**Chrome female upper body with two working arms**

**Who needs it and why**
- Exhibition firms and museums want a life-size female figure that gestures and hands small objects to visitors.
- It copies an operator or plays a stored routine. Only arms and hands move.

**Performance**
- Two six-axis arms with gripping hands.
- Payload 0.5 kg in each hand, held at full stretch for as long as the routine asks, eight hours a day.
- Reach from shoulder to fingertip at least 650 mm.
- Arm forward to at least 95° from hanging and sideways to 80°; elbow bend at least 80°.
- From hanging to level in 2 s.
- Grips round objects about 60 mm across.

**Look and size**
- Mirror chrome, with no motor in sight between body and wrist.
- Upper arm and forearm no more than 90 mm across.
- At most 1.8 m high on its base, and 45 kg in all.

**Must fit**
- The base is a flight case that shares our hire fleet's lids: 570 × 590 mm outside, with a tongue for a groove 4 mm wide and 2 mm deep.
- 230 V mains through an IEC C14 inlet; 350 W supply.
- Nine-pin serial port for the host.

**Safety, indoors among visitors**
- After an emergency stop or mains failure the arms don't drop and the hands don't let go.
- Fingers stay out of the shoulder and elbow joints.
- A 50 N knock on a hand does no damage.
- A 100 N push at shoulder height doesn't tip it.

**Volume, cost and maker**
- 20 a year; build cost aim €18,000.
- We are a small show-robot workshop. There is no money for moulds or press tools, and the largest piece we can have printed is 380 × 280 × 380 mm.

# The design

**What a stretched arm asks**

I budget 1.4 kg for the upper arm, 0.7 kg for the forearm and 0.6 kg for the hand. With the payload, a level arm loads the shoulder with 9.81 × (1.4 × 0.15 + 0.7 × 0.42 + 0.6 × 0.62 + 0.5 × 0.645) = 12 N m. The same sum gives 5.1 N m at the elbow and 1.3 N m at the wrist. The twist of the upper arm also sees 5.1 N m when the elbow is bent square. The pose may be held all day, so these are continuous loads. A 50 N knock at the fingertip adds 50 × 0.75 = 38 N m at the shoulder.

**Two strong joints in a slim shoulder**

The 26 mm gearmotors that fit inside the arm are rated at 6 N m, half of what the shoulder needs. Swing and lift therefore get size 17 strain wave reducers with their own crossed roller bearings.

A swing motor in line with its reducer would be simplest. With brake and encoder it is 96 mm long, though, and two of them need 192 mm where the shoulder plates leave 167 mm. A 2:1 toothed belt moves each motor off the axis, so that the two 35 mm motors pass side by side, 48 mm between centres. The torque is 0.11 N m × 200, less about 30% loss: 15 to 16 N m.

The lift drive sits outside the chest, under a fabric gaiter about 54 mm deep each way. The swing's long motor would stick out to 101 mm there. A flat 45 mm brushless motor, 38 mm long with brake and encoder, ends at 43 mm. At 120:1 it gives 0.16 × 120 × 0.7 = 13 to 14 N m.

The lift plate carries the whole arm. Two gussets widen its root from 8 to 23 mm, with four M5 in two rows. I estimate that this joint opens at about 60 N m, against about 52 N m from load and knock together at its face; that is to be tested.

**Two motors in 262 mm of upper arm**

Each gearmotor is 92 mm long with brake and encoder. The twist bearings need 71 mm over their outer faces. End to end that makes 255 mm of the 262 mm between shoulder and elbow, with no room for the lift drive or the elbow gears. So the twist motor sits inside a hollow spindle, and a sleeve turns round it on two 6806 bearings.

An elbow motor across the joint would by itself exceed the 90 mm limit. It lies along the arm instead and drives a 2:1 steel bevel pair: 3.4 × 2 = 6.8 N m, about 6 after losses. The pinion runs between the gearhead and a bronze bush, because an overhung pinion would bend away from its wheel.

The upper-arm cover is a 64 mm tube; the forearm cover swells to 80 mm.

**A wrist and a hand that keep hold**

The forearm twist is a 22 mm gearmotor of 1.5 N m, with the wrist shaft on two 6704 bearings. The wrist bend is a bought bus servo with 2.1 N m lasting torque.

The hand has three fingers and a thumb. Spur-geared fingers would open when power fails, or need a brake each. A worm gearmotor at each knuckle holds the grip without current, and a crossed link curls the tip. A clutch in the worm wheel slips at 0.8 N m, so a handshake moves the finger and spares the teeth. Shared by three fingers, the payload is 1.6 N each on an 86 mm finger, or 0.14 N m; 0.45 N m leaves room for the link's extra travel. A grip by friction alone takes more, which has to be worked out.

**A skeleton carries, a skin shows**

A load-bearing shell would have to be thick, and a service opening in its back would weaken it. Instead, two 25 mm steel posts rise through the thighs to a milled bridge, a 40 × 40 extrusion and a shoulder beam. A 100 N push at the shoulder with both loaded arms forward gives 100 × 0.716 + 24 = 96 N m at the posts' feet. Over two tapped ends of 1,494 mm³ that is 32 MPa, low for mild steel. One M10 at about 27 kN keeps each post's foot shut up to about 95 N m, against 48.

The skin is 3 mm of PA12 with a mirror coating. It stands on the deck, and its screws on the frame float 2 mm up and down, so it carries none of the arms' load. Moulded glass fibre would need moulds that twenty figures a year can't pay for. The print limit splits the figure at the hips, waist and neck (the longest piece, the hatch, is 368 mm); waist and neck are glued and filled.

**A case that is also the foot**

The lids fix the outline. Walls are 9 mm plywood in riveted aluminium angles, and grooved rims take the lid's tongue. The 18 mm deck rests on two ledges, with a 6 mm steel plate beneath it for the posts. The rubber feet sit close to the corners, 522 × 542 mm apart.

On those feet alone a push of 61 N would tip the figure, so four outriggers carry feet 235 mm past the corners. Each is folded from 5 mm aluminium, lies flat on one wall and is painted yellow to be seen. Two M6 hold it, 90 mm apart, in a steel strip glued inside the wall. Half the weight on one foot gives 201 × 0.26 = 52 N m, or 580 N on each screw. With the outriggers off, the case keeps the lids' outline.

**Making twenty a year**

Most joint brackets are milled from 6061 bar; castings would need patterns. Plain sheet parts are laser-cut. Profiles and the upper-arm tube are sawn from stock, so their sections stay constant but for a few local cuts. Shells, cable combs and guards are sintered PA12, where odd shapes cost nothing extra. Reducers, motors, gears, gaiters and case hardware are bought.

**Leads and the stop circuit**

Five leads cross each shoulder and are held on both sides of every joint they cross. The combs are open sideways, so no plug has to be threaded through them.

Springs shut the brakes on swing, lift, twist and elbow. Their coils have a rail of their own with a separate relay contact, so that a sinking arm's motors can't feed them and hold the brakes open. At the joints the brakes hold 0.14 × 200 = 28, 0.14 × 120 = 17, 0.03 × 231 = 6.9 and 0.03 × 130 × 2 = 7.8 N m.

**Building it and opening it again**

The case comes first, then the deck with posts and hips, the spine with its board tray, and the glued torso lowered over them. The belt stages are tensioned on the bench and enter with the shoulder frame through the back hatch. That frame is 195 mm wide and the opening 216 mm. Finished arms bolt on from outside, and the gaiters wrap round them afterwards. The tray comes out through the same hatch. The outriggers go on last, where the figure is shown, and come off for transport.

**Check against the brief**

- **Payload at full stretch:** not shown yet. The arm as drawn passes only on budgeted masses and an estimated loss; the lift has the least margin, 13 to 14 N m against 12. The spare 1 N m carries only 1 / (9.81 × 0.512) = 0.2 kg more at the wrist, while the brakes, clutches and guards may add 2 kg an arm. The sum has to be redone with them, and the lift needs a stronger motor unless they stay within that. Motor heat over eight hours is to be tested.
- **Reach:** met, 751 mm against 650.
- **Range:** met, 110° forward, 90° sideways, 90° at the elbow, against 95°, 80° and 80°. Below about 8° of lift a hanging hand meets the thigh, and its open fingers meet the deck, so while the arm hangs, the controller has to stop the lift at 12° and keep the fingers shut. The leads bend tightest at full lift; their life is to be tested.
- **Hanging to level in 2 s:** to be tested; 60°/s gives 1.5 s plus ramps.
- **Grip on 60 mm objects:** to be tested.
- **No motor in sight, arms within 90 mm:** met by the covers; the widest is 80 mm, and only the shoulder's gaiter is wider, 108 mm. The servo shows at the wrist itself. Whether either counts is to be asked of the buyer. Shells and arm covers are specified in mirror chrome; a coated PA12 sample has to prove it.
- **Height and mass:** 1,636 mm against 1,800, met; 41 to 42 kg estimated with the outriggers, to be weighed; the guards, brakes and clutches come on top and may add 4 kg, which could pass the 45 kg limit by 1 kg; the 3.5 kg base plate must then be lightened.
- **Lid, inlet and serial port:** met: 570 × 590 mm, a groove 4 mm wide and 2 mm deep, a C14 and a D-sub 9. The software for copying and routines isn't in the model yet.
- **Supply:** met if the controller keeps the motor rail to its 10 A; the rails then add up to 12.2 A × 24 V = 293 W of 350. The arm drives' own limits add up to 21 A.
- **Stop and mains failure:** missed in part. The brakes hold the arm down to the elbow and the worms hold the grip, but forearm twist and wrist have no brake, so a loaded hand can sag. The forearm gearmotor needs a spring-applied brake, for which the lead coupling 4.5 mm above it has to move, and a self-locking worm gearmotor must replace the wrist servo, since a braked one is too long for the servo's 44 mm across the wrist. The worm drive's fit is still to be checked; their mass, with that of the arm's guards and clutches, has to fit the lift's thin margin.
- **Fingers out of joints:** missed. Gaiters close the shoulder and elbow, but a finger can press the soft cloth in. The wrist bracket and the fingers are open. Stiff printed guards must go under the cloth and over the wrist bracket and finger links; their clearance through the whole range has to be worked out.
- **50 N knock:** missed as drawn; to be tested with the clutches in. At the fingertip it exceeds the peak rating of every arm drive (24 N m at the elbow against 9), so brakes and motors must slip before teeth break. The small forearm gearhead and the wrist servo are the weakest. Both joints need slip clutches, set above the load and below the gears' peak, with the joint's angle read beyond them so that the controller still knows where the hand is.
- **100 N push:** met with the outriggers on. The lines between their feet pass at least 428 mm from the middle, so with both loaded arms forward it tips at (41 × 9.81 × 0.428 − 24) / 1.298 = 114 N. On the case's own feet it would tip at (39 × 9.81 × 0.271 − 24) / 1.298 = 61 N, so it must not be shown without them.
- **Cost:** not costed; the €18,000 aim needs quotes before release. Printed shells, stock profiles and bought drives serve it, as does keeping strain wave reducers to the shoulders.

I have yet to draw the guards, forearm brakes, wrist drives and clutches; the model that follows lacks them. All four must be in before I release it, since visitors stand within arm's reach, and the clutches before the knock test.

design.py (build123d, millimetres) builds the pieces and their assembly, and ends with product, the parts list, where each made piece names the folder of its shop programs. Its other words: bodies: what moves as one, the first standing still; joins: how the copies of a body hold; joints: a tree, each at 0 in the pose drawn; loops: pins that close a linkage; couples: gears, screws, belts and cables; cables: drawn only; order: each copy with the way it comes from, and how far; show: about six seconds of the product at work; slings: cloth or cord fast to two bodies; yearly: how many are made in a year; spec: the ratings, loads, sizes and flows of such a product; drives: what moves each axis; tools: tool points with their payload; tolerances: datums, sizes and fits that matter, by piece. Part 1 of 5:

FILE: design.py
"""RAMeX: two six-axis arms with hands in a chrome mannequin, on a flight case."""

import functools
import math
from bisect import bisect
from collections import defaultdict

from build123d import *
from OCP.BRepBuilderAPI import BRepBuilderAPI_MakeFace as MakeFace  # OCP is the kernel that comes with build123d
from OCP.Geom import Geom_BSplineSurface
from OCP.TColgp import TColgp_Array2OfPnt as Array2OfPnt
from OCP.TColStd import TColStd_Array1OfInteger as Array1OfInteger, TColStd_Array1OfReal as Array1OfReal


# ---------------------------------------------------------------- main sizes
CASE_W, CASE_D, DECK_Z = 570, 590, 600
SHOULDER_X, SHOULDER_Y, SHOULDER_Z = 165, 12, 1298
UPPER_ARM, FOREARM, WRIST_TO_PALM = 262, 250, 31
POSE = {"left": (0, 25, 28, 11, 8, 17), "right": (0, 12, 28, 14, -3, 0)}
RANGES = [(-10, 110), (0, 90), (-45, 45), (0, 90), (-90, 90), (-45, 45)]
AXIS_NAMES = ("swing", "lift", "twist", "elbow", "forearm twist", "wrist")
HAND_OPENS_AT = {"left": (0, 0, 0, 0, 0, 0), "right": (35, 0, 0, 0, 0, 0)}  # the right hand must first swing clear of the hip
FINGER_POSE, THUMB_POSE, FINGER_RANGE = 54, {"left": 30, "right": 47}, 85

X, Y, Z = Vector(1, 0, 0), Vector(0, 1, 0), Vector(0, 0, 1)
BOTH = (1, -1)
STANDING, HANGING = (Align.CENTER, Align.CENTER, Align.MIN), (Align.CENTER, Align.CENTER, Align.MAX)
PITCH = {2: 0.4, 2.5: 0.45, 3: 0.5, 4: 0.7, 5: 0.8, 6: 1, 8: 1.25, 10: 1.5}
TAP_DRILL = {2: 1.6, 2.5: 2.05, 3: 2.5, 4: 3.3, 5: 4.2, 6: 5, 8: 6.8, 10: 8.5}
CLEARANCE = {2: 2.4, 2.5: 2.9, 3: 3.4, 4: 4.5, 5: 5.5, 6: 6.6, 8: 9, 10: 11}
HEAD = {2: 3.8, 2.5: 4.5, 3: 5.5, 4: 7, 5: 8.5, 6: 10, 8: 13, 10: 16}
COUNTERBORE = {2: 4.4, 2.5: 5.5, 3: 6.5, 4: 8, 5: 9.5, 6: 11, 10: 18}
LARGE_WASHERS = {3: (3.2, 9, 1), 4: (4.3, 12, 1.6)}  # DIN 7349
LEAD_IN, PILOT_PLAY, BOND_GAP = 0.4, 0.04, 0.02
KEYED_D, TWIST_SHAFT_D = 6, 8
KEYS = {KEYED_D: (2, 4), TWIST_SHAFT_D: (3, 5.4)}  # DIN 6885 on the gearmotors' shafts: the key's width, and the keyway's depth from the axis


# ---------------------------------------------------------------- features that many pieces share
def polar(radius, angle):
    return radius * math.cos(math.radians(angle)), radius * math.sin(math.radians(angle))


def bolt_circle(diameter, count, start=0):
    return [polar(diameter / 2, start + 360 * k / count) for k in range(count)]


def corners(a, b):
    return [(i * a, j * b) for i in BOTH for j in BOTH]


def on_x(x, points):
    return [(x, a, b) for a, b in points]


def on_y(y, points):
    return [(a, y, b) for a, b in points]


def on_z(z, points):
    return [(a, b, z) for a, b in points]


def at(point, way=Z, across=None):
    """A place whose z points along way."""
    return Location(Plane(point, x_dir=across, z_dir=way))


def front_plane(y):
    """A sketch plane with x and z, at y; it extrudes toward -y."""
    return Plane.XZ.offset(-y)


def block(x, y, z, mode=Mode.ADD):
    """A box between two values on each axis."""
    with Locations(tuple(sum(pair) / 2 for pair in (x, y, z))):
        Box(*(abs(b - a) for a, b in (x, y, z)), mode=mode)


def boss(points, way, d, height, mode=Mode.ADD):
    with Locations(*(at(p, way) for p in points)):
        Cylinder(d / 2, height, align=STANDING, mode=mode)


def drill(points, way, d, depth, mouth=None):
    """Holes in the face that looks along way; mouth is the diameter of a 90 degree countersink or lead-in."""
    with Locations(*(at(p, way) for p in points)):
        Cylinder(d / 2, depth, align=HANGING, mode=Mode.SUBTRACT)
        if mouth:
            Cone(d / 2, mouth / 2, (mouth - d) / 2, align=HANGING, mode=Mode.SUBTRACT)


def seat(points, way, d, depth):
    drill(points, way, d, depth, d + 2 * LEAD_IN)


def tap(points, way, d, depth):
    """Blind tapped holes, drilled two pitches deeper."""
    drill(points, way, d, depth)
    drill(points, way, TAP_DRILL[d], depth + 2 * PITCH[d])


def ream(points, way, d, depth):
    """Blind reamed holes, drilled a little deeper."""
    drill(points, way, d, depth)
    drill(points, way, round(d - 0.2, 1), depth + 1)


def countersink(points, way, d, depth):
    drill(points, way, CLEARANCE[d], depth, 2.24 * d)


def counterbore(points, way, d, depth, sunk):
    drill(points, way, CLEARANCE[d], depth)
    drill(points, way, COUNTERBORE[d], sunk)


def keyway(d, low, high):
    """Toward +x, in a bore on the z axis."""
    width, to = KEYS[d]
    block((0, to), (-width / 2, width / 2), (low, high), Mode.SUBTRACT)


def turned(*profile, mode=Mode.ADD):
    """Revolves a closed profile of (diameter, z) or (diameter, z, chamfer) about z."""
    spots, points = [Vector(p[0] / 2, 0, p[1]) for p in profile], []
    for k, (p, spot) in enumerate(zip(profile, spots)):
        points += [spot + (near - spot).normalized() * p[2] for near in (spots[k - 1], spots[(k + 1) % len(spots)])] if len(p) > 2 else [spot]
    revolve(Face(Wire.make_polygon(points)), Axis.Z, mode=mode)


def sector(inner, outer, middle, half):
    """Part of a ring, as a sketch."""
    with BuildSketch() as sketch:
        with BuildLine():
            for radius in (inner, outer):
                CenterArc((0, 0), radius, middle - half, 2 * half)
            for angle in (middle - half, middle + half):
                Line(polar(inner, angle), polar(outer, angle))
        make_face()
    return sketch.sketch


def ring(bore, outside, width):
    with BuildPart() as part:
        turned((bore, 0), (outside, 0), (outside, width), (bore, width))
    return part.part

# ---------------------------------------------------------------- the mannequin
WALL = 3
SEAM_FLANGE, SEAM_WIDTH = 6, 12
HIP_SEAM = 950
WAIST_SEAM, NECK_SEAM = 1090, 1412  # glued and filled joints, to suit the powder bed
CROWN = 1636
SHOULDER_FACE, ARM_OPENING = 132, 88
# Sections: height, centre x, half width, front y, back y, fullness.
TRUNK = [(740, 0, 4, -6, 6, 2), (765, 0, 40, -26, 24, 2), (785, 0, 72, -62, 56, 2), (820, 0, 106, -85, 76, 2.1), (860, 0, 128, -100, 80, 2.2), (905, 0, 139, -106, 74, 2.3),
         (950, 0, 135, -110, 60, 2.3), (985, 0, 130, -113, 49, 2.3), (1008, 0, 122, -112, 43, 2.3), (1032, 0, 110, -109, 40, 2.3), (1058, 0, 107, -107, 41, 2.3),
         (1105, 0, 113, -107, 56, 2.3), (1155, 0, 121, -102, 76, 2.4), (1205, 0, 126, -90, 90, 2.5), (1255, 0, 126, -69, 93, 2.6), (1300, 0, 122, -43, 85, 2.6),
         (1335, 0, 114, -25, 75, 2.4), (1358, 0, 95, -19, 69, 2.1), (1380, 0, 64, -20, 65, 2), (1404, 0, 46, -23, 62, 2), (1435, 0, 42, -28, 59, 2), (1480, 0, 39, -30, 52, 2), (1540, 0, 30, -20, 40, 2)]
THIGH = [(590, 72, 53, -62, 57, 2), (650, 76, 61, -71, 63, 2), (700, 78, 66, -79, 68, 2), (745, 79, 69, -85, 75, 2), (790, 78, 69, -87, 87, 2.1),
         (835, 75, 70, -88, 89, 2.1), (880, 70, 71, -83, 75, 2.1), (925, 60, 66, -70, 52, 2), (970, 50, 40, -50, 10, 2)]
# Rounded swells: centre, half sizes.
BUST = ((63, -74, 1187), (57, 56, 54))
SHOULDER_CAP = ((128, SHOULDER_Y, SHOULDER_Z), (95, 50, 52))
SKULL_CENTRE, SKULL_HALF, SKULL_LEAN = (0, -4, 1558), (73, 80, 78), 20
JAW_LENGTH, JAW_TAPER = 150, 0.13
BROW_ROOT, BROW_RISE, EYE_DEPTH = 1494, 50, 10
NAVEL_Z, NOTCH_Z = 1006, 1322
HATCH_WIDTH, HATCH_BOTTOM, HATCH_TOP, HATCH_GAP = 216, 975, 1344, 0.5  # the tray and the shoulder frame come out through it
SHELL_FLOAT = 2  # the shells stand on the deck; their screws on the frame float this far up and down


def bell(v, width):
    return math.exp(-(v / width) ** 2)


def ramp(v, start, end):
    """0 at start, 1 at end, with smooth ends."""
    t = min(max((v - start) / (end - start), 0), 1)
    return t * t * (3 - 2 * t)


def blend(a, b, fillet):
    """Joins two distances with a fillet."""
    h = max(fillet - abs(a - b), 0) / fillet
    return min(a, b) - h ** 3 * fillet / 6


def row_at(rows, z):
    """The section at height z, on a smooth curve through the rows."""
    z = min(max(z, rows[0][0]), rows[-1][0])
    k = min(bisect(rows, z, key=lambda r: r[0]), len(rows) - 1)
    p, a, b, q = rows[max(k - 2, 0)], rows[k - 1], rows[k], rows[min(k + 1, len(rows) - 1)]
    h = b[0] - a[0]
    t = (z - a[0]) / h
    s, e = t * (1 - t) ** 2 * h / (b[0] - p[0]), t * t * (t - 1) * h / (q[0] - a[0])
    return [a[i] + (b[i] - a[i]) * t * t * (3 - 2 * t) + s * (b[i] - p[i]) + e * (q[i] - a[i]) for i in range(1, len(a))]


def off_rows(rows, x, y, z):
    """How far a point lies outside a body that is given by its sections."""
    middle, half, front, back, n = row_at(rows, z)
    deep = (back - front) / 2
    return ((abs((x - middle) / half) ** n + abs((y - front - deep) / deep) ** n) ** (1 / n) - 1) * (half + deep) / 2


def off_swell(swell, x, y, z):
    centre, half = swell
    return (math.hypot(*((v - c) / h for v, c, h in zip((x, y, z), centre, half))) - 1) * min(half)


def off_head(x, y, z):
    """An egg that leans to a pointed chin, with a hollow under each brow and the nose ridge left between them."""
    lean, dy, dz = math.radians(SKULL_LEAN), y - SKULL_CENTRE[1], z - SKULL_CENTRE[2]
    across, along = dy * math.cos(lean) - dz * math.sin(lean), dy * math.sin(lean) + dz * math.cos(lean)
    slim = 1 - JAW_TAPER * min(min(along, 0) ** 2 / JAW_LENGTH ** 2, 1.2)
    egg = (math.hypot(x / SKULL_HALF[0] / slim, across / SKULL_HALF[1] / slim, along / (SKULL_HALF[2] if along > 0 else JAW_LENGTH)) - 1) * SKULL_HALF[0]
    ridge = math.hypot(x, 2.5) - 2.5
    brow = BROW_ROOT + BROW_RISE * (1 - math.exp(-ridge / 13)) - 4 * ramp(x, 35, 70)
    face = ramp(y, -15, -45)
    hollow = EYE_DEPTH * ramp(z, brow + 2, brow - 12) * ramp(z, 1415, 1510) * (1 - math.exp(-ridge / 7)) * ramp(x, 68, 28)
    return egg + face * (hollow - 7 * bell(x, 20) * bell(z - 1480, 45))


def off_body(x, y, z):
    """How far a point lies outside the mannequin's skin."""
    x = abs(x)
    d = off_rows(TRUNK, x, y, z) + max(z - TRUNK[-1][0], 0)
    if z < 1140:
        front = ramp(y, -40, -80)
        d += front * (4.5 * bell(x, 6) * bell(z - NAVEL_Z, 8) + 2 * bell(x, 10) * bell(z - 1070, 45) + 2.5 * bell(x - 58, 16) * bell(z - 1040, 50) * ramp(z, 1140, 1110))
    if 1090 < z < 1420:
        d = blend(d, off_swell(BUST, x, y, z), 12 + 60 * ramp(z, 1175, 1265) * ramp(x, -5, 55))
        d = blend(d, off_swell(SHOULDER_CAP, x, y, z), 30)
        collar = z - NOTCH_Z - 0.16 * x
        d += ramp(y, 15, -10) * (4 * bell(x, 11) * bell(z - NOTCH_Z - 5, 11) - 3 * bell(collar, 8) * ramp(x, 6, 22) * ramp(x, 125, 80) + 3 * bell(collar - 17, 9) * bell(x - 55, 24))
    d += 4 * bell(x, 16) * bell(z - 1150, 130) * ramp(y, 0, 30)  # the furrow of the back
    d += max(x - SHOULDER_FACE - 4, 0) ** 2 / 12 * ramp(z, 1100, 1200)  # the shoulder runs out just past its flat face
    return blend(d, off_head(x, y, z), 8 + 20 * ramp(y, -25, 20)) if z > 1360 else d


def off_hip(x, y, z):
    """The same for one half of the hips. It runs a little past the middle plane, where it is cut."""
    leg = off_rows(THIGH, x, y, z)
    d = blend(leg, off_body(x, y, z) + 40 * ramp(z, 775, 740), 4 + 18 * ramp(z, 770, 840)) if z > 740 else leg
    return -blend(-d, x + 22, 16)


def outline(off, centre, tilt, aspect, count, wall=0.0, planar=False):
    """Points on the skin round centre, in a plane that dips forward by tilt; with wall, the same inside the shell."""
    points, dip = [], math.radians(tilt)
    for k in range(count):
        turn = 2 * math.pi * k / count
        turn += 0.3 * math.sin(turn)  # more points at the front
        way = Vector(aspect * math.sin(turn), math.cos(turn) * math.cos(dip), math.cos(turn) * math.sin(dip)).normalized()
        ray = list(zip(centre, way))
        inner = 0
        while off(*(c + (inner + 8) * w for c, w in ray)) < 0:
            inner += 8
        outer = inner + 8
        for _ in range(9):
            middle = (inner + outer) / 2
            inner, outer = (middle, outer) if off(*(c + middle * w for c, w in ray)) < 0 else (inner, middle)
        x, y, z = (c + inner * w for c, w in ray)
        normal = Vector(0, 0, 0)
        if wall:
            normal = Vector(off(x + 4, y, z) - off(x - 4, y, z), off(x, y + 4, z) - off(x, y - 4, z), off(x, y, z + 4) - off(x, y, z - 4)).normalized()
            if planar:
                up = Vector(0, -math.sin(dip), math.cos(dip))
                normal -= up * normal.dot(up)
                normal /= max(normal.dot(normal), 0.4)
        points.append(Vector(x, y, z) - normal * wall)
    return points


def skinned(rings):
    """A smooth solid with flat ends, on rings of control points."""
    count, around = len(rings), len(rings[0])
    net = Array2OfPnt(1, around, 1, count)
    for j, ring in enumerate(rings, 1):
        for i, point in enumerate(ring, 1):
            net.SetValue(i, j, point.to_pnt())
    knots, repeats = [Array1OfReal(1, n) for n in (around + 1, count - 2)], [Array1OfInteger(1, n) for n in (around + 1, count - 2)]
    for knot, repeat in zip(knots, repeats):
        for k in range(1, knot.Length() + 1):
            knot.SetValue(k, k)
            repeat.SetValue(k, 4 if knot is knots[1] and k in (1, count - 2) else 1)
    side = Face(MakeFace(Geom_BSplineSurface(net, *knots, *repeats, 3, 3, True, False), 1e-7).Face())
    ends = [Face(Wire([edge])) for edge in side.edges() if edge.is_closed]
    return Solid(Shell([side, *ends])).fix()


# How the sections are laid: height, centre y, forward dip, width over depth, step to the next.
LAYOUT = [(940, -22, 0, 1.5, 5), (1010, -33, 0, 1.5, 4), (1090, -28, 0, 1.4, 5), (1140, -20, 0, 1.3, 3), (1220, -5, 0, 1.3, 4), (1290, 15, 0, 1.9, 4), (1350, 22, 3, 2.1, 1.4),
          (1398, 24, 20, 1.1, 3), (1440, 18, 31, 0.9, 2.5), (1470, 10, 30, 0.8, 2), (1520, 0, 20, 0.85, 2.5), (1570, 0, 10, 0.9, 3), (1615, 0, 2, 0.9, 2), (1640, -4, 0, 0.9, 0.3)]
HIP_LAYOUT = [(600, 0, 0, 1, 10), (720, 0, 0, 1, 6), (770, 0, 0, 1, 2), (800, 0, 0, 1, 3), (860, 0, 0, 1, 7), (950, 0, 0, 1, 7)]
HIP_CENTRE = 70


def heights(layout, bottom, top, stride=1):
    found = [bottom]
    while found[-1] < top:
        found.append(found[-1] + stride * row_at(layout, found[-1])[3])
    return [bottom + (z - bottom) * (top - bottom) / (found[-1] - bottom) for z in found]


def body_ring(z, wall=0.0, planar=True, count=96):
    y, tilt, aspect, _ = row_at(LAYOUT, z)
    return outline(off_body, (0, y, z), tilt, aspect, count, wall, planar)


def seam_plane(z):
    y, tilt, *_ = row_at(LAYOUT, z)
    return Plane(Pos(0, y, z) * Rot(tilt, 0, 0))


def body_loft(bottom, top, wall=0.0):
    """The skin between two heights, or the room inside it."""
    levels = heights(LAYOUT, bottom, top, 2 if wall else 1.3)
    return skinned([body_ring(z, wall, z in (levels[0], levels[-1]), 56 if wall else 96) for z in levels])


def hip_loft(bottom, top, wall=0.0):
    levels = heights(HIP_LAYOUT, bottom, top)
    return skinned([outline(off_hip, (HIP_CENTRE, 0, z), 0, 1, 64, wall, z in (levels[0], levels[-1])) for z in levels])


PEG_D, PEG_PLAY = 4, 1
HIP_PEGS, WAIST_PEGS, NECK_PEGS = [(127, -25), (-127, -25), (0, -103)], [(103, -28), (-103, -28), (0, -98)], [(35, 0), (-35, 0)]
HATCH_SCREWS = [(x, z) for z, half in ((1212, 62), (1334, 40)) for x in (half, -half)]
HATCH_FOOT = (0, 1056)
HATCH_VENTS = [(x, z) for x in (45, -45) for z in range(1128, 1180, 10)]
SPINE_SCREWS = [(0, 1132), (0, 1180)]
POST_X, POST_Y, POST_D = 72, -3, 25
THIGH_FLOOR = 8
THIGH_SCREWS = [(side * (POST_X + x), POST_Y + y) for side in BOTH for x, y in ((28, 0), (-16, -26))]
THIGH_CABLE_HOLE, CABLE_HOLE_D = (POST_X - 4, POST_Y + 33), 24


def seam_opening(z, deep):
    """The room inside the flange at a seam."""
    inside = Face(Wire([Edge.make_spline(body_ring(z, SEAM_WIDTH, count=24), periodic=True)]))
    return Solid.extrude(inside.moved(Location(seam_plane(z).z_dir * -deep)), seam_plane(z).z_dir * 2 * deep)


def pegs(z, spots, socket):
    """Pegs on the lower shell at a seam, or their holes in the upper one."""
    plane = seam_plane(z)
    points = [plane.from_local_coords((x, y - (plane.origin.Y if z != NECK_SEAM else 0))) for x, y in spots]
    boss(points, plane.z_dir, PEG_D + PEG_PLAY * socket, SEAM_FLANGE + socket, Mode.SUBTRACT if socket else Mode.ADD)


def make_hip_shell():
    with BuildPart() as shell:
        add(hip_loft(DECK_Z, HIP_SEAM))
        add(hip_loft(DECK_Z + THIGH_FLOOR, HIP_SEAM - SEAM_FLANGE, WALL), mode=Mode.SUBTRACT)
        split(bisect_by=Plane.YZ)
        mirror(about=Plane.YZ)
        add(seam_opening(HIP_SEAM, SEAM_FLANGE + 1), mode=Mode.SUBTRACT)
        pegs(HIP_SEAM, HIP_PEGS, False)
        drill(on_z(DECK_Z, [(POST_X, POST_Y), (-POST_X, POST_Y)]), -Z, POST_D + 1, THIGH_FLOOR + 1)
        drill(on_z(DECK_Z, [THIGH_CABLE_HOLE]), -Z, CABLE_HOLE_D, THIGH_FLOOR + 1)
        drill(on_z(DECK_Z, THIGH_SCREWS), -Z, 5, THIGH_FLOOR + 1)
    return shell.part


def make_waist_shell():
    with BuildPart() as shell:
        add(body_loft(HIP_SEAM, WAIST_SEAM))
        add(body_loft(HIP_SEAM + SEAM_FLANGE, WAIST_SEAM - SEAM_FLANGE, WALL), mode=Mode.SUBTRACT)
        for z in (HIP_SEAM, WAIST_SEAM):
            add(seam_opening(z, SEAM_FLANGE + 1), mode=Mode.SUBTRACT)
        extrude(hatch_outline(0), -120, mode=Mode.SUBTRACT)
        pegs(HIP_SEAM, HIP_PEGS, True)
        pegs(WAIST_SEAM, WAIST_PEGS, False)
    return shell.part


def torso(bottom, *bosses):
    """The hollow body from a height up to the neck; bosses: their end faces, the way to the wall, and their diameter."""
    with BuildPart() as room:
        add(body_loft(bottom + SEAM_FLANGE, NECK_SEAM - SEAM_FLANGE, WALL))
        block((WALL - SHOULDER_FACE, SHOULDER_FACE - WALL), (-200, 200), (HIP_SEAM, CROWN), Mode.INTERSECT)
        for points, way, d in bosses:
            boss(points, way, d, 90, Mode.SUBTRACT)
    with BuildPart() as shell:
        add(body_loft(bottom, NECK_SEAM))
        block((-SHOULDER_FACE, SHOULDER_FACE), (-200, 200), (HIP_SEAM, CROWN), Mode.INTERSECT)
        add(room.part, mode=Mode.SUBTRACT)
    return shell.part


def hatch_outline(gap):
    with BuildSketch(front_plane(SHOULDER_Y + 5 + gap)) as sketch:
        with Locations((0, (HATCH_BOTTOM + HATCH_TOP) / 2)):
            RectangleRounded(HATCH_WIDTH - 2 * gap, HATCH_TOP - HATCH_BOTTOM - 2 * gap, 8 - gap)
    return sketch.sketch


def make_chest_shell():
    whole = torso(WAIST_SEAM, (on_y(SPINE_Y - SPINE / 2, SPINE_SCREWS), -Y, 14))
    with BuildPart() as shell:
        add(whole)
        extrude(hatch_outline(0), -120, mode=Mode.SUBTRACT)
        for side in BOTH:
            drill([(side * SHOULDER_FACE, SHOULDER_Y, SHOULDER_Z)], X * side, ARM_OPENING, WALL + 10)
        for z in (WAIST_SEAM, NECK_SEAM):
            add(seam_opening(z, SEAM_FLANGE + 1), mode=Mode.SUBTRACT)
        pegs(WAIST_SEAM, WAIST_PEGS, True)
        pegs(NECK_SEAM, NECK_PEGS, False)
        drill(on_y(SPINE_Y - SPINE / 2, SPINE_SCREWS), Y, 5, 10)
    return shell.part


def make_hatch():
    whole = torso(HIP_SEAM, (HATCH_SEATS, Y, 15), ([HATCH_FOOT_SEAT], Y, 13))
    with BuildPart() as hatch:
        add(whole)
        extrude(hatch_outline(HATCH_GAP), -120, mode=Mode.INTERSECT)
        boss([HATCH_FOOT_SEAT], Y, 13, SHOULDER_Y + 5 + HATCH_GAP - HATCH_FOOT_SEAT[1])
        for seats, d in ((HATCH_SEATS, 4), ([HATCH_FOOT_SEAT], 3)):
            for x, y, z in seats:
                for start, width in ((y, CLEARANCE[d] + 0.3), (y + HATCH_WEB, COUNTERBORE[d])):
                    with BuildSketch(front_plane(start)):
                        with Locations((x, z)):
                            SlotCenterToCenter(2 * SHELL_FLOAT, width, rotation=90)
                    extrude(amount=-90, mode=Mode.SUBTRACT)
        with BuildSketch(front_plane(SHOULDER_Y)):
            with Locations(HATCH_VENTS):
                SlotOverall(44, 4)
        extrude(amount=-120, mode=Mode.SUBTRACT)
    return hatch.part


def make_head_shell():
    with BuildPart() as shell:
        add(body_loft(NECK_SEAM, CROWN - 0.3))
        add(body_loft(NECK_SEAM + SEAM_FLANGE, CROWN - 12, WALL), mode=Mode.SUBTRACT)
        add(seam_opening(NECK_SEAM, SEAM_FLANGE + 1), mode=Mode.SUBTRACT)
        pegs(NECK_SEAM, NECK_PEGS, True)
    return shell.part


# ---------------------------------------------------------------- the flight case
PLY, FLOOR, DECK, PROFILE_WALL, FOOT_H = 9, 12, 18, 1.5, 15
CORNER_LEG, RIM_H, BOTTOM_LEG, LEDGE_LEG, LEDGE_WALL, LEDGE_L = 40, 16, 30, 35, 3, 524
RIM_W = PLY + 2 * PROFILE_WALL
RIM_LIP, RIM_GROOVE = 2, 4  # the groove takes the lid's tongue
RIM_GAP_Y, RIM_GAP_L, RIM_GAP_DEPTH = 168, 75, 10  # room for the lid's catch plates
PANEL_BOTTOM, PANEL_TOP = FOOT_H + PROFILE_WALL, DECK_Z - PROFILE_WALL
FLOOR_TOP = PANEL_BOTTOM + FLOOR
BRACE_H, BRACE_T, BRACE_LEG, TOP_BRACE_LEG = 28, 1, 46, 60
BRACE_Z, TOP_BRACE_Z = (389, 190, 50), DECK_Z - BRACE_H / 2
BRACE_RIVETS, TOP_BRACE_RIVETS = [(21, 0), (33, 0)], [(25, -8), (50, 6)]  # from the corner, and above the brace's middle
BOTTOM_RIVETS, BOTTOM_RIVET_Z, FLOOR_RIVET_IN = (-170, 170), 37, 21
LATCH_Z, LATCH_RIVET, FRONT_LATCH_X, SIDE_LATCH_Y, LONG_LEVER = 566, 9, 205, 175, 52
HANDLE_Z, HANDLE_RIVETS = 500, corners(48, 24)
RIVET_HOLE = 4.1
DOOR_W, DOOR_H, DOOR_Z, DOOR_GAP, DOOR_TRIM_H = 320, 296, 424, 4, 10
HINGE_X, HINGE_Y, HINGE_Z, HINGE_L, LEAF = -CASE_W / 2 - 2, CASE_D / 2 + 3, (DOOR_Z + 104, DOOR_Z - 104), 50, 1.5
HINGE_RIVETS, DOOR_RIVETS = [(22, 17), (22, -17)], [(-22, 7), (-22, -7)]  # from the hinge pin
DOOR_LATCHES = [(HINGE_X - DOOR_GAP - DOOR_W + 18, z) for z in HINGE_Z]
KEEPERS = [(2 * HINGE_X - x + 41, z) for x, z in DOOR_LATCHES]
KEEPER_RIVETS = [(x, z + k * LATCH_RIVET) for x, z in KEEPERS for k in BOTH]
DOOR_OPENING = (-105, DOOR_Z, 250, 260)  # centre and size
PLATE_AT, PLATE_W, PLATE_H, PLATE_T, PLATE_RIVETS = (165, 490), 150, 90, 2, corners(66, 36)
INLET_AT, STOP_AT, HOST_AT, STUD_AT, REMOTE_AT = (-36, 0), (30, 12), (30, -21), (-4, -24), (-3, 22)
MAINS_D, MAINS_CLIPS, BOOT_END = 7, [(PLATE_AT[0] + 28, z) for z in (340, 200)], 45
STOP_BOX_AT, STOP_BOX_SIZE = (165, 235), (106, 68, 53)
DECK_SCREWS = [(side * 254, y) for side in BOTH for y in (-245, -80, 80, 245)]
DECK_GAP, RIVET_TAIL, RELIEF_D, RELIEF_H = 3, 5, 16, 14  # a set blind rivet stands 5 high on its washer; the deck's edge is relieved from below for those in the rims
BASE_W, BASE_D, BASE_T, BASE_BOLTS = 300, 250, 6, corners(125, 100)
EARTH_AT, LUG_T, LUG_L = (130, 60), 0.8, 18
SUPPLY_AT, SUPPLY_SIZE, SUPPLY_SCREWS = (120, 120), (115, 215, 30), corners(40, 115)
SUPPLY_LEADS = {"mains": (40, 100, MAINS_D), "earth": (20, 100, 3), "output": (-35, 100, 6)}
RELAY_AT, RELAY_SIZE, RELAY_SCREWS = (-40, 150), (45, 90, 70), [(0, 53), (0, -53)]
FEET, FOOT_D, FOOT_WEB = corners(CASE_W / 2 - 24, CASE_D / 2 - 24), 30, 5
OUTRIGGER_T, OUTRIGGER_BEND, OUTRIGGER_FOLD, OUTRIGGER_FOOT = 5, 8, 40, (-235, -25)  # the foot's place from the case's corner
OUTRIGGER_BOLTS, OUTRIGGER_ROOT = [(25, 75), (25, 165)], (66, 174)  # between two corner braces
NAME_PLATE_AT, WEDGE_AT, WEDGE_SIZE = (0, -234), (-8, -112), (138, 52, 68)


def wall_rivets(width):
    """The rivets that every wall has, along it and up: in the braces and the bottom angle."""
    spots = [(a, z + b) for z in BRACE_Z for a, b in BRACE_RIVETS] + [(a, TOP_BRACE_Z + b) for a, b in TOP_BRACE_RIVETS]
    return [(side * (width / 2 - a), z) for side in BOTH for a, z in spots] + [(a, BOTTOM_RIVET_Z) for a in BOTTOM_RIVETS]


def latch_rivets(spacing):
    return [(side * spacing + k * LATCH_RIVET, LATCH_Z) for side in BOTH for k in BOTH]


def wall_panel(width, rivets, windows=(), inset=PROFILE_WALL):
    """A wall stands on the xz plane, with its outer face at y = 0."""
    with BuildPart() as panel:
        with BuildSketch(front_plane(0)):
            with Locations((0, (PANEL_BOTTOM + PANEL_TOP) / 2)):
                Rectangle(width, PANEL_TOP - PANEL_BOTTOM)
            for x, z, w, h in windows:
                with Locations((x, z)):
                    RectangleRounded(w, h, 8, mode=Mode.SUBTRACT)
        extrude(amount=-PLY)
        drill(on_y(0, rivets), -Y, RIVET_HOLE, PLY)
        drill([(a - inset - width / 2, 0, z) for a, z in OUTRIGGER_BOLTS], -Y, CLEARANCE[6], PLY)
    return panel.part


def make_front_panel():
    return wall_panel(CASE_W - 2 * PROFILE_WALL, wall_rivets(CASE_W) + latch_rivets(FRONT_LATCH_X))


def make_side_panel():
    return wall_panel(CASE_D - 2 * (PROFILE_WALL + PLY), wall_rivets(CASE_D) + latch_rivets(SIDE_LATCH_Y) + [(a, HANDLE_Z + b) for a, b in HANDLE_RIVETS],
                      [(side * RIM_GAP_Y, DECK_Z, RIM_GAP_L, 2 * RIM_GAP_DEPTH) for side in BOTH], PROFILE_WALL + PLY)


def make_rear_panel():
    rivets = [(HINGE_X + a, z + b) for z in HINGE_Z for a, b in HINGE_RIVETS] + [(PLATE_AT[0] + a, PLATE_AT[1] + b) for a, b in PLATE_RIVETS] + KEEPER_RIVETS + MAINS_CLIPS
    windows = [DOOR_OPENING, (*PLATE_AT, PLATE_W - 34, PLATE_H - 18)]
    return wall_panel(CASE_W - 2 * PROFILE_WALL, wall_rivets(CASE_W) + [(-x, z) for x, z in rivets], [(-x, *rest) for x, *rest in windows])


FLOOR_RIVETS = [(a, side * (CASE_D / 2 - FLOOR_RIVET_IN)) for side in BOTH for a in BOTTOM_RIVETS] + [(side * (CASE_W / 2 - FLOOR_RIVET_IN), a) for side in BOTH for a in BOTTOM_RIVETS]
FLOOR_SCREWS = [(c[0] + a, c[1] + b) for c, spots in ((SUPPLY_AT, SUPPLY_SCREWS), (RELAY_AT, RELAY_SCREWS)) for a, b in spots]


def make_floor():
    with BuildPart() as floor:
        Box(CASE_W - 2 * (PROFILE_WALL + PLY), CASE_D - 2 * (PROFILE_WALL + PLY), FLOOR, align=HANGING)
        drill(on_z(0, FLOOR_RIVETS), Z, RIVET_HOLE, FLOOR)
        drill(on_z(0, FLOOR_SCREWS), Z, 2.5, FLOOR)
        drill(on_z(0, FEET), Z, 3, FLOOR)
    return floor.part


RELIEF_ALONG, RELIEF_IN = TOP_BRACE_RIVETS[1][0], RIM_W + RIVET_TAIL + 2 - RELIEF_D / 2
DECK_RELIEFS = corners(CASE_W / 2 - RELIEF_ALONG, CASE_D / 2 - RELIEF_IN) + corners(CASE_W / 2 - RELIEF_IN, CASE_D / 2 - RELIEF_ALONG)


def make_deck():
    with BuildPart() as deck:
        with BuildSketch():
            RectangleRounded(CASE_W - 2 * (RIM_W + DECK_GAP), CASE_D - 2 * (RIM_W + DECK_GAP), 3)
        extrude(amount=-DECK)
        drill(on_z(-DECK, DECK_RELIEFS), -Z, RELIEF_D, RELIEF_H)
        countersink(on_z(0, DECK_SCREWS), Z, 5, DECK)
        drill(on_z(0, [(POST_X, POST_Y), (-POST_X, POST_Y)]), Z, POST_D + 0.5, DECK)
        drill(on_z(0, [THIGH_CABLE_HOLE]), Z, CABLE_HOLE_D, DECK)
        drill(on_z(0, THIGH_SCREWS), Z, 5.5, DECK)
        drill(on_z(-DECK, BASE_BOLTS), -Z, 11.5, 14)
    return deck.part


def make_door():
    with BuildPart() as door:
        with BuildSketch(front_plane(0)):
            with Locations((-DOOR_GAP - DOOR_W / 2, DOOR_Z)):
                Rectangle(DOOR_W, DOOR_H)
        extrude(amount=PLY)
        rivets = [(a, z + b) for z in HINGE_Z for a, b in DOOR_RIVETS] + [(x - HINGE_X, z + k * LATCH_RIVET) for x, z in DOOR_LATCHES for k in BOTH]
        drill(on_y(0, rivets), Y, RIVET_HOLE, PLY)
    return door.part


def make_door_trim():
    """A channel along x, with its back at z = 0."""
    with BuildPart() as trim:
        Box(DOOR_W, RIM_W, DOOR_TRIM_H, align=STANDING)
        block((-DOOR_W, DOOR_W), (-PLY / 2, PLY / 2), (PROFILE_WALL, DOOR_TRIM_H), Mode.SUBTRACT)
    return trim.part


def angle_bar(leg, wall, start, end):
    """Stock angle along z, with its corner on the axis and its legs along x and y."""
    with BuildPart() as bar:
        with BuildSketch(Plane.XY.offset(start)):
            Polygon((0, 0), (leg, 0), (leg, wall), (wall, wall), (wall, leg), (0, leg), align=None)
        extrude(amount=end - start)
    return bar.part


def corner_angle(more=()):
    spots = [(a, z + b) for z in BRACE_Z for a, b in BRACE_RIVETS] + [(TOP_BRACE_RIVETS[0][0], TOP_BRACE_Z + TOP_BRACE_RIVETS[0][1])]
    stock = angle_bar(CORNER_LEG, PROFILE_WALL, FOOT_H, DECK_Z - RIM_H)
    with BuildPart() as bar:
        add(stock)
        drill(on_y(0, spots), -Y, RIVET_HOLE, PROFILE_WALL)
        drill(on_x(0, [*spots, *more]), -X, RIVET_HOLE, PROFILE_WALL)
        drill(on_y(0, OUTRIGGER_BOLTS), -Y, CLEARANCE[6], PROFILE_WALL)
    return bar.part


def make_corner_angle():
    return corner_angle()


def make_hinge_angle():
    return corner_angle([(HINGE_X + CASE_W / 2 + a, z + b) for z in HINGE_Z for a, b in HINGE_RIVETS])


def bottom_angle(width):
    stock = angle_bar(BOTTOM_LEG, PROFILE_WALL, CORNER_LEG - width / 2, width / 2 - CORNER_LEG)
    with BuildPart() as bar:
        add(stock)
        drill(on_y(0, [(FLOOR_RIVET_IN, a) for a in BOTTOM_RIVETS]), -Y, RIVET_HOLE, PROFILE_WALL)
        drill(on_x(0, [(BOTTOM_RIVET_Z - FOOT_H, a) for a in BOTTOM_RIVETS]), -X, RIVET_HOLE, PROFILE_WALL)
    return bar.part


def make_front_angle():
    return bottom_angle(CASE_W)


def make_side_angle():
    return bottom_angle(CASE_D)


def make_ledge():
    stock = angle_bar(LEDGE_LEG, LEDGE_WALL, -LEDGE_L / 2, LEDGE_L / 2)
    with BuildPart() as bar:
        add(stock)
        drill(on_y(0, [(DECK_Z - DECK - z, a) for a, z in latch_rivets(SIDE_LATCH_Y)]), -Y, RIVET_HOLE, LEDGE_WALL)
        drill(on_x(0, [(CASE_W / 2 - PROFILE_WALL - PLY - x, y) for x, y in DECK_SCREWS if x > 0]), -X, 6.4, LEDGE_WALL)  # for M5 self-clinching nuts
    return bar.part


def rim_section():
    with BuildSketch() as sketch:
        with Locations((0, (RIM_LIP - RIM_H) / 2)):
            Rectangle(RIM_W, RIM_H + RIM_LIP)
        with Locations((0, -(RIM_H + PROFILE_WALL) / 2)):
            Rectangle(PLY, RIM_H - PROFILE_WALL, mode=Mode.SUBTRACT)
        with Locations((0, RIM_LIP / 2)):
            Rectangle(RIM_GROOVE, RIM_LIP, mode=Mode.SUBTRACT)
    return sketch.sketch


def rim(width, gaps=()):
    """A mitred, grooved channel along x over a wall's top edge; its outer face is at y = -RIM_W / 2, the groove's floor at z = 0."""
    with BuildPart() as bar:
        extrude(Plane.YZ * rim_section(), width / 2, both=True)
        with BuildSketch():
            Trapezoid(width, RIM_W, 45)
        extrude(amount=RIM_H, both=True, mode=Mode.INTERSECT)
        for x in gaps:
            block((x - RIM_GAP_L / 2, x + RIM_GAP_L / 2), (-RIM_W, RIM_W), (-RIM_GAP_DEPTH, RIM_LIP), Mode.SUBTRACT)
        along, up = TOP_BRACE_RIVETS[1]
        drill([(side * (width / 2 - along), -RIM_W / 2, up - BRACE_H / 2) for side in BOTH], -Y, RIVET_HOLE, RIM_W)
    return bar.part


def make_front_rim():
    return rim(CASE_W)


def make_side_rim():
    return rim(CASE_D, (RIM_GAP_Y, -RIM_GAP_Y))


def make_name_plate():
    with BuildPart() as plate:
        with BuildSketch():
            RectangleRounded(66, 20, 1.5)
        extrude(amount=1)
    return plate.part


def make_connector_plate():
    with BuildPart() as plate:
        with BuildSketch():
            RectangleRounded(PLATE_W, PLATE_H, 4)
            with Locations(PLATE_RIVETS):
                Circle(2.15, mode=Mode.SUBTRACT)
            with Locations(INLET_AT):
                RectangleRounded(27.5, 47.5, 1, mode=Mode.SUBTRACT)  # IEC 60320 C14 inlet module
            with Locations(STOP_AT):
                Circle(11.2, mode=Mode.SUBTRACT)  # 22 mm control device
            with Locations(HOST_AT):
                RectangleRounded(20, 11, 2, mode=Mode.SUBTRACT)  # D-sub 9
            with Locations(REMOTE_AT):
                Circle(8.1, mode=Mode.SUBTRACT)  # M12 panel socket, M16 neck
        extrude(amount=PLATE_T)
        drill([(*STUD_AT, PLATE_T)], Z, 4, PLATE_T)
    return plate.part


def make_base_plate():
    with BuildPart() as plate:
        with BuildSketch():
            RectangleRounded(BASE_W, BASE_D, 12)
            for spots, d in ((BASE_BOLTS, CLEARANCE[8]), ([(POST_X, POST_Y), (-POST_X, POST_Y)], CLEARANCE[10]), ([THIGH_CABLE_HOLE], CABLE_HOLE_D), (THIGH_SCREWS, 5)):
                with Locations(spots):
                    Circle(d / 2, mode=Mode.SUBTRACT)
        extrude(amount=BASE_T)
        drill(on_z(0, [EARTH_AT]), -Z, 4, BASE_T)
    return plate.part


def make_outrigger():
    """Folded from sheet, about the case's corner; x runs along the wall that it is screwed to, z = 0 is the ground."""
    (low, high), bend_top = OUTRIGGER_ROOT, PANEL_BOTTOM + OUTRIGGER_BEND + OUTRIGGER_T
    tip, heel = OUTRIGGER_FOOT[0] - OUTRIGGER_FOLD / 2, OUTRIGGER_FOOT[0] + OUTRIGGER_FOLD / 2
    with BuildPart() as part:
        with BuildSketch(Plane.YZ.offset(tip)):
            with Locations((-OUTRIGGER_FOLD, PANEL_BOTTOM + OUTRIGGER_FOLD)):
                RectangleRounded(2 * OUTRIGGER_FOLD, 2 * OUTRIGGER_FOLD, OUTRIGGER_BEND + OUTRIGGER_T)
                RectangleRounded(2 * (OUTRIGGER_FOLD - OUTRIGGER_T), 2 * (OUTRIGGER_FOLD - OUTRIGGER_T), OUTRIGGER_BEND, mode=Mode.SUBTRACT)
            with Locations((0, PANEL_BOTTOM)):
                Rectangle(2 * OUTRIGGER_FOLD, 2 * OUTRIGGER_FOLD, mode=Mode.INTERSECT)
        extrude(amount=OUTRIGGER_FOLD)
        with BuildSketch(front_plane(0)):
            Polygon((tip, bend_top), (heel, bend_top), (-8, low), (38, low), (38, high), (0, high), (tip, PANEL_BOTTOM + OUTRIGGER_FOLD), align=None)
        extrude(amount=OUTRIGGER_T)
        drill(on_y(-OUTRIGGER_T, OUTRIGGER_BOLTS), -Y, CLEARANCE[6], OUTRIGGER_T)
        drill([(*OUTRIGGER_FOOT, PANEL_BOTTOM)], -Z, 4, OUTRIGGER_T)
    return part.part


def make_outrigger_backing():
    """Glued inside the wall, so that the threads stay in the case when the outrigger comes off."""
    inside, middle, (low, high) = PROFILE_WALL + PLY, OUTRIGGER_BOLTS[0][0], OUTRIGGER_ROOT
    with BuildPart() as strip:
        block((middle - 12, middle + 12), (inside, inside + BASE_T), (low + 2, high - 2))
        drill(on_y(inside, OUTRIGGER_BOLTS), -Y, 6, BASE_T)
    return strip.part


# Case hardware and electrics, bought.
def brace(leg, rivets):
    with BuildPart() as part:
        block((-BRACE_T, leg), (-BRACE_T, 0), (-BRACE_H / 2, BRACE_H / 2))
        block((-BRACE_T, 0), (0, leg), (-BRACE_H / 2, BRACE_H / 2))
        fillet([e for e in part.edges() if e.length < 1.1 * BRACE_T and max(e.center().X, e.center().Y) > leg - 0.1], 9)
        fillet(part.edges().filter_by(Axis.Z).sort_by_distance((-5, -5, 0))[0], BRACE_T)
        drill(on_y(-BRACE_T, rivets), -Y, RIVET_HOLE, BRACE_T)
        drill(on_x(-BRACE_T, rivets), -X, RIVET_HOLE, BRACE_T)
    return part.part


def make_brace():
    return brace(BRACE_LEG, BRACE_RIVETS)


def make_top_brace():
    return brace(TOP_BRACE_LEG, TOP_BRACE_RIVETS)


def latch(lever_angle, lever_l):
    """A draw latch on z = 0, with its loop toward +y."""
    with BuildPart() as lever:
        with BuildSketch(Plane.XY.offset(1.5)):
            with Locations((0, 2 - lever_l / 2)):
                RectangleRounded(22, lever_l, 9)
        extrude(amount=2)
        boss([(0, -12, 3.5)], Z, 15, 2)
        boss([(-10, 0, 0)], X, 6, 20)
    with BuildPart() as part:
        with BuildSketch():
            with Locations((0, -8)):
                RectangleRounded(28, 40, 4)
        extrude(amount=LEAF)
        drill([(k * LATCH_RIVET, 0, LEAF) for k in BOTH], Z, RIVET_HOLE, LEAF)
        for k in BOTH:
            block((k * 9, k * 12.5), (-15, -7), (LEAF, 8))
        add(Pos(0, -11, 5.5) * Rot(-lever_angle, 0, 0) * lever.part)
        with BuildSketch(Plane.XY.offset(5)):
            with Locations((0, 10)):
                RectangleRounded(32, 44, 4)
                RectangleRounded(27, 39, 2, mode=Mode.SUBTRACT)
        extrude(amount=2.5)
    return part.part


def make_latch():
    return latch(0, 26)


def make_front_latch():
    return latch(0, LONG_LEVER)


def make_open_latch():
    return latch(40, LONG_LEVER)


def make_keeper():
    with BuildPart() as part:
        block((-16, 8), (-14, 14), (0, LEAF))
        block((-15, -12), (-10, 10), (LEAF, 25.5))
        drill([(0, k * LATCH_RIVET, LEAF) for k in BOTH], Z, RIVET_HOLE, LEAF)
    return part.part


def make_handle():
    with BuildPart() as part:
        with BuildSketch():
            RectangleRounded(116, 68, 8)
        extrude(amount=LEAF)
        drill(on_z(LEAF, HANDLE_RIVETS), Z, RIVET_HOLE, LEAF)
        boss([(-36, 12, 6)], X, 10, 72)
        with BuildSketch(Plane.XY.offset(4)):
            with Locations((0, -16)):
                RectangleRounded(82, 62, 10)
                RectangleRounded(70, 50, 5, mode=Mode.SUBTRACT)
        extrude(amount=5)
        boss([(-31, -44, 7.5)], X, 13, 62)
    return part.part


def hinge_leaf(side, rivets, knuckles):
    """One leaf of a butt hinge lying open, about its pin."""
    face = CASE_D / 2 - HINGE_Y
    with BuildPart() as part:
        block((side * 2.7, side * 30), (face, face + LEAF), (-HINGE_L / 2, HINGE_L / 2))
        for low, high in knuckles:
            boss([(0, 0, low)], Z, 5, high - low)
            block((side * 0.5, side * 2.7), (face, face + LEAF), (low, high))
        boss([(0, 0, -HINGE_L / 2)], Z, 2.5 if side > 0 else 2.6, HINGE_L, Mode.ADD if side > 0 else Mode.SUBTRACT)
        drill(on_y(face, rivets), -Y, RIVET_HOLE, LEAF)
    return part.part


def make_hinge_fixed():
    return hinge_leaf(1, HINGE_RIVETS, [(-25, -10), (10, 25)])


def make_hinge_moving():
    return hinge_leaf(-1, DOOR_RIVETS, [(-9.9, 9.9)])


def flanged_unit(size, screws):
    with BuildPart() as part:
        Box(*size, align=STANDING)
        Box(size[0], size[1] + 30, 1.5, align=STANDING)
        drill(on_z(1.5, screws), Z, 4.2, 1.5)
    return part.part


def make_power_supply():
    return flanged_unit(SUPPLY_SIZE, SUPPLY_SCREWS)


def make_safety_relay():
    return flanged_unit(RELAY_SIZE, RELAY_SCREWS)


def make_mains_inlet():
    with BuildPart() as part:
        Box(31, 51, 3, align=STANDING)
        Box(27.4, 47.4, 26, align=HANGING)
        block((-12, 12), (-21, -3), (-13, 3), Mode.SUBTRACT)
        block((-9, 9), (9, 21), (3, 6))
        for k in BOTH:
            block((k * 13.7, k * 14.2), (-6, 6), (-5, -PLATE_T))
    return part.part


def make_stop_button():
    with BuildPart() as part:
        turned((0, 32), (40, 32, 5), (40, 20), (20, 20), (20, 10), (29, 10), (29, 0), (22.3, 0), (22.3, -PLATE_T), (23.2, -PLATE_T), (22, -8), (22, -44), (0, -44))
    return part.part


def make_inlet_boot():
    """Stretched over the inlet's back; the leads leave by its two necks."""
    with BuildPart() as boot:
        block((-15, 15), (-25, 25), (2 - BOOT_END, -8))
        block((-13.7, 13.7), (-23.7, 23.7), (3.3 - BOOT_END, -8), Mode.SUBTRACT)
        for y, d in ((0, MAINS_D), (14, 3)):
            boss([(0, y, 2 - BOOT_END)], -Z, d + 2.5, 2)
            drill([(0, y, -BOOT_END)], -Z, d, 4)
    return boot.part


def make_boot_clamp():
    """A cable tie round the boot, which then comes off only with a tool."""
    with BuildPart() as tie:
        block((-16, 16), (-26, 26), (-22, -18.4))
        block((-3, 3), (26, 30), (-23, -17.4))
        block((-15, 15), (-25, 25), (-23, -17), Mode.SUBTRACT)
    return tie.part


def make_terminal_cover():
    """Over the supply's terminal end, under two of its screws."""
    half, end, high = SUPPLY_SIZE[0] / 2 + 0.2, SUPPLY_SIZE[1] / 2 + 0.2, SUPPLY_SIZE[2] + 0.2
    with BuildPart() as cover:
        block((-half - LEAF, half + LEAF), (end - 24, end + LEAF), (LEAF, high + 14))
        block((-half, half), (end, end + 14), (LEAF, 2 * LEAF))
        block((-half, half), (0, end), (0, high), Mode.SUBTRACT)
        block((-half, half), (end - 24 + LEAF, end), (high, high + 14 - LEAF), Mode.SUBTRACT)
        drill(on_z(2 * LEAF, SUPPLY_SCREWS[::2]), Z, 4.2, LEAF)
        for x, y, d in SUPPLY_LEADS.values():
            drill([(x, y, high + 14)], Z, d + 0.5, LEAF)
    return cover.part


def make_stop_socket():
    """With the stop box's plug on it."""
    with BuildPart() as part:
        turned((0, 42), (9, 42), (14.5, 30), (14.5, 4), (19, 4), (19, 0), (16.1, 0), (16.1, -PLATE_T), (17, -PLATE_T), (16, -7), (16, -15), (0, -15))
    return part.part


def make_stop_box():
    """The mushroom, and the reset button beside it."""
    with BuildPart() as part:
        with BuildSketch():
            RectangleRounded(*STOP_BOX_SIZE[:2], 6)
        extrude(amount=STOP_BOX_SIZE[2])
        for x, d, low, high in ((-20, 20, 0, 20), (-20, 40, 20, 32), (26, 29, 0, 8), (26, 22, 8, 10)):
            boss([(x, 0, STOP_BOX_SIZE[2] + low)], Z, d, high - low)
    return part.part


def make_host_port():
    with BuildPart() as part:
        Box(31, 12.5, 1, align=STANDING)
        with BuildSketch():
            RectangleRounded(19.9, 10.9, 2)
        extrude(amount=-12)
        with BuildSketch():
            Trapezoid(17, 8, 80)
        extrude(amount=6)
        for k in BOTH:
            block((k * 9.9, k * 10.4), (-2, 2), (-4, -PLATE_T))
    return part.part


def make_earth_lock_washer():
    return ring(4.3, 8, LUG_T)


def make_earth_lug():
    with BuildPart() as part:
        add(ring(4.3, 8, LUG_T))
        block((3, 9), (-2, 2), (0, LUG_T))
        boss([(8, 0, 2)], X, 4.5, LUG_L - 8)
    return part.part


def make_earth_screw():
    return screw("cap", 4, 6)


def make_foot():
    with BuildPart() as part:
        Cone(FOOT_D / 2 - 2, FOOT_D / 2, FOOT_H + PROFILE_WALL, align=HANGING)
        drill([(0, 0, -PANEL_BOTTOM)], -Z, 11, PANEL_BOTTOM - FOOT_WEB)
        drill([(0, 0, 0)], Z, 4.5, FOOT_WEB)
    return part.part


def make_deck_insert():
    return ring(8, 13, 13)


def make_wedge():
    with BuildPart() as part:
        with BuildSketch(Plane.XZ):
            Polygon((-WEDGE_SIZE[0] / 2, 0), (WEDGE_SIZE[0] / 2, 0), (0, WEDGE_SIZE[2]), align=None)
        extrude(amount=WEDGE_SIZE[1] / 2, both=True)
    return part.part

# ---------------------------------------------------------------- the frame inside the figure
POST_BOTTOM, BRIDGE_Z, BRIDGE_T, POST_SPIGOT, POST_SEAT = DECK_Z - DECK, 820, 20, 19, 4
SPINE, SPINE_Y, SPINE_WALL, SPINE_PORTS = 40, -35, 3, corners(15, 15)
SPINE_BOTTOM, SPINE_TOP = BRIDGE_Z + BRIDGE_T, 1202
BEAM_T, BEAM_FRONT, BEAM_BACK, HEAD_W, HEAD_BACK = 20, -16, 47, 70, -13
BEAM_SCREWS = [(26, BEAM_T / 2), (-26, BEAM_T / 2)]
SHOULDER_PLATE_FACE, SHOULDER_PLATE_T, PLATE_FOOT_Y = 97.5, 14, 18
TIE_UP, TIE_W, TIE_H = 36, 16, 10
HARNESS_X, HARNESS_PITCH, CLAMP_H, CLAMP_SLOT, CLAMP_SCREWS = 24, 5.5, 12, 7.8, [(18, 0), (-18, 0)]
HATCH_SEATS = [(x, BEAM_BACK if z < SHOULDER_Z else SHOULDER_Y + TIE_W / 2, z) for x, z in HATCH_SCREWS]
PLATE_FEET = [(side * (SHOULDER_PLATE_FACE - SHOULDER_PLATE_T / 2), SHOULDER_Y + k * PLATE_FOOT_Y) for side in BOTH for k in BOTH]
TRAY_W, TRAY_BOTTOM, TRAY_TOP, TRAY_T, TRAY_SCREWS = 150, 850, 1168, 2, [(0, 990), (0, 1020), (0, 1105)]
HATCH_FOOT_SEAT, HATCH_WEB = (HATCH_FOOT[0], SPINE_Y + SPINE / 2 + TRAY_T, HATCH_FOOT[1]), 4
BOARD_W, BOARD_H, BOARD_T, BOARD_HOLES, STANDOFF_H = 66, 80, 1.6, corners(29, 36), 6
BOARD_SLOTS = [(x, z) for z in (1068, 983, 898) for x in (40, -40)]
BOARDS = ["Driver board", "Lift board", "Driver board", "Driver board", "Driver board", "Motion board"]
BRIDGES, GAP_PAD = [(12, 19), (-12, 19)], (48, 14)  # a gap pad under the bridges leads their heat into the tray
FAN_AT, FAN_HOLES = (50, 1142), corners(16, 16)
CONVERTER_AT, CONVERTER_SIZE, CONVERTER_HOLES = (-40, 1141), (46, 32, 18), [(28, 0), (-28, 0)]
BATTERY_AT, BATTERY_SIZE = (18.5, 1141), (15, 52, 16)


def make_thigh_post():
    length = BRIDGE_Z + POST_SEAT - POST_BOTTOM
    with BuildPart() as post:
        spigot = POST_SPIGOT - PILOT_PLAY
        turned((0, 0), (POST_D, 0, 0.8), (POST_D, length - POST_SEAT, LEAD_IN), (spigot, length - POST_SEAT), (spigot, length, 0.8), (0, length))
        tap([(0, 0, 0)], -Z, 10, 22)
        tap([(0, 0, length)], Z, 10, 22)
    return post.part


def make_pelvis_bridge():
    posts = [(POST_X, POST_Y), (-POST_X, POST_Y)]
    with BuildPart() as bridge:
        with BuildSketch():
            Polygon((-90, 15), (-90, -21), (-30, -58), (30, -58), (90, -21), (90, 15), align=None)
            fillet(vertices(), 10)
            with Locations((0, SPINE_Y)):
                Circle(9, mode=Mode.SUBTRACT)
        extrude(amount=BRIDGE_T)
        seat(on_z(0, posts), -Z, POST_SPIGOT, POST_SEAT + 0.5)
        drill(on_z(0, posts), -Z, CLEARANCE[10], BRIDGE_T)
        counterbore([(x, SPINE_Y + y, 0) for x, y in SPINE_PORTS], -Z, 5, BRIDGE_T, 6)
    return bridge.part


def spine_section():
    with BuildSketch() as sketch:
        RectangleRounded(SPINE, SPINE, 2)
        Rectangle(SPINE - 2 * SPINE_WALL, 20, mode=Mode.SUBTRACT)
        Rectangle(20, SPINE - 2 * SPINE_WALL, mode=Mode.SUBTRACT)
        fillet([v for v in vertices() if max(abs(v.X), abs(v.Y)) < SPINE / 2 - 1], 1.5)
        with Locations(SPINE_PORTS):
            Circle(TAP_DRILL[5] / 2, mode=Mode.SUBTRACT)
    return sketch.sketch


def make_spine():
    length = SPINE_TOP - SPINE_BOTTOM
    with BuildPart() as spine:
        extrude(spine_section(), length)
        drill(on_z(0, SPINE_PORTS), -Z, 5, 14)
        drill(on_z(length, SPINE_PORTS), Z, 5, 14)
        drill([(x, SPINE / 2, z - SPINE_BOTTOM) for x, z in (*TRAY_SCREWS, HATCH_FOOT)], Y, 3, SPINE_WALL)
        drill([(x, SPINE / 2, z - SPINE_BOTTOM) for x, z in SPINE_SCREWS], Y, LARGE_WASHERS[4][1] + 1, SPINE_WALL)
        drill([(x, SPINE / 2, z - SPINE_BOTTOM) for x, z in SPINE_SCREWS], Y, 4 + 2 * SHELL_FLOAT, SPINE)
    return spine.part


def make_spine_head():
    with BuildPart() as head:
        with BuildSketch():
            with Locations((0, (SPINE_Y - SPINE / 2 + HEAD_BACK) / 2)):
                RectangleRounded(HEAD_W, HEAD_BACK - SPINE_Y + SPINE / 2, 4)
        extrude(amount=BEAM_T)
        drill([(x, SPINE_Y + y, BEAM_T) for x, y in SPINE_PORTS], Z, CLEARANCE[5], BEAM_T)
        tap(on_y(HEAD_BACK, BEAM_SCREWS), Y, 6, 14)
    return head.part


def make_shoulder_beam():
    with BuildPart() as beam:
        with BuildSketch():
            with Locations((0, (BEAM_FRONT + BEAM_BACK) / 2)):
                RectangleRounded(2 * SHOULDER_PLATE_FACE, BEAM_BACK - BEAM_FRONT, 4)
            with Locations((0, HEAD_BACK - 10)):
                RectangleRounded(HEAD_W + 0.2, 20, 3.5, mode=Mode.SUBTRACT)
            with Locations((0, 17), (56, 13), (-56, 13)):
                RectangleRounded(28, 32, 8, mode=Mode.SUBTRACT)
        extrude(amount=BEAM_T)
        drill(on_z(0, PLATE_FEET), -Z, CLEARANCE[6], BEAM_T)
        counterbore(on_y(BEAM_BACK, BEAM_SCREWS), Y, 6, BEAM_BACK - HEAD_BACK, 21)
        tap([(x, y, z - SPINE_TOP) for x, y, z in HATCH_SEATS[:2]], Y, 4, 10)
        tap([(side * HARNESS_X + a, BEAM_BACK, BEAM_T / 2) for side in BOTH for a, _ in CLAMP_SCREWS], Y, 3, 6)
    return beam.part


def make_shoulder_tie():
    half = SHOULDER_PLATE_FACE - SHOULDER_PLATE_T
    with BuildPart() as tie:
        Box(2 * half, TIE_W, TIE_H)
        for side in BOTH:
            tap([(side * half, 0, 0)], X * side, 5, 12)
        tap([(x, TIE_W / 2, 0) for x, y, z in HATCH_SEATS[2:]], Y, 4, 10)
    return tie.part


BOARD_SCREWS, FAN_SCREWS, CONVERTER_SCREWS = ([(x + a, z + b) for x, z in places for a, b in holes] for places, holes in ((BOARD_SLOTS, BOARD_HOLES), ([FAN_AT], FAN_HOLES), ([CONVERTER_AT], CONVERTER_HOLES)))
TRAY_STANDOFFS = BOARD_SCREWS + FAN_SCREWS + CONVERTER_SCREWS


def make_tray():
    """Drawn flat: x across, y up."""
    with BuildPart() as tray:
        with BuildSketch():
            with Locations((0, (TRAY_BOTTOM + TRAY_TOP) / 2)):
                RectangleRounded(TRAY_W, TRAY_TOP - TRAY_BOTTOM, 5)
            with Locations((0, TRAY_TOP)):
                RectangleRounded(14, 96, 4, mode=Mode.SUBTRACT)
            with Locations(FAN_AT):
                Circle(18.5, mode=Mode.SUBTRACT)
            with Locations(*TRAY_SCREWS, HATCH_FOOT):
                Circle(CLEARANCE[3] / 2, mode=Mode.SUBTRACT)
        extrude(amount=TRAY_T)
        drill(on_z(0, TRAY_STANDOFFS), -Z, 4.2, TRAY_T)
    return tray.part


def board(width, height, holes, d):
    with BuildPart() as part:
        with BuildSketch():
            Rectangle(width, height)
            with Locations(holes):
                Circle(d / 2, mode=Mode.SUBTRACT)
        extrude(amount=BOARD_T)
    return part.part


def make_motion_board():
    return board(BOARD_W, BOARD_H, BOARD_HOLES, 3.2)


def make_driver_board():
    return board(BOARD_W, BOARD_H, BOARD_HOLES, 3.2)


def make_lift_board():
    return board(BOARD_W, BOARD_H, BOARD_HOLES, 3.2)


def make_encoder_battery():
    """A sleeved cell on a hook-and-loop pad."""
    d, length, high = BATTERY_SIZE
    with BuildPart() as part:
        Box(d - 5, length - 10, 3, align=STANDING)
        boss([(0, -length / 2, high - d / 2)], Y, d, length)
    return part.part
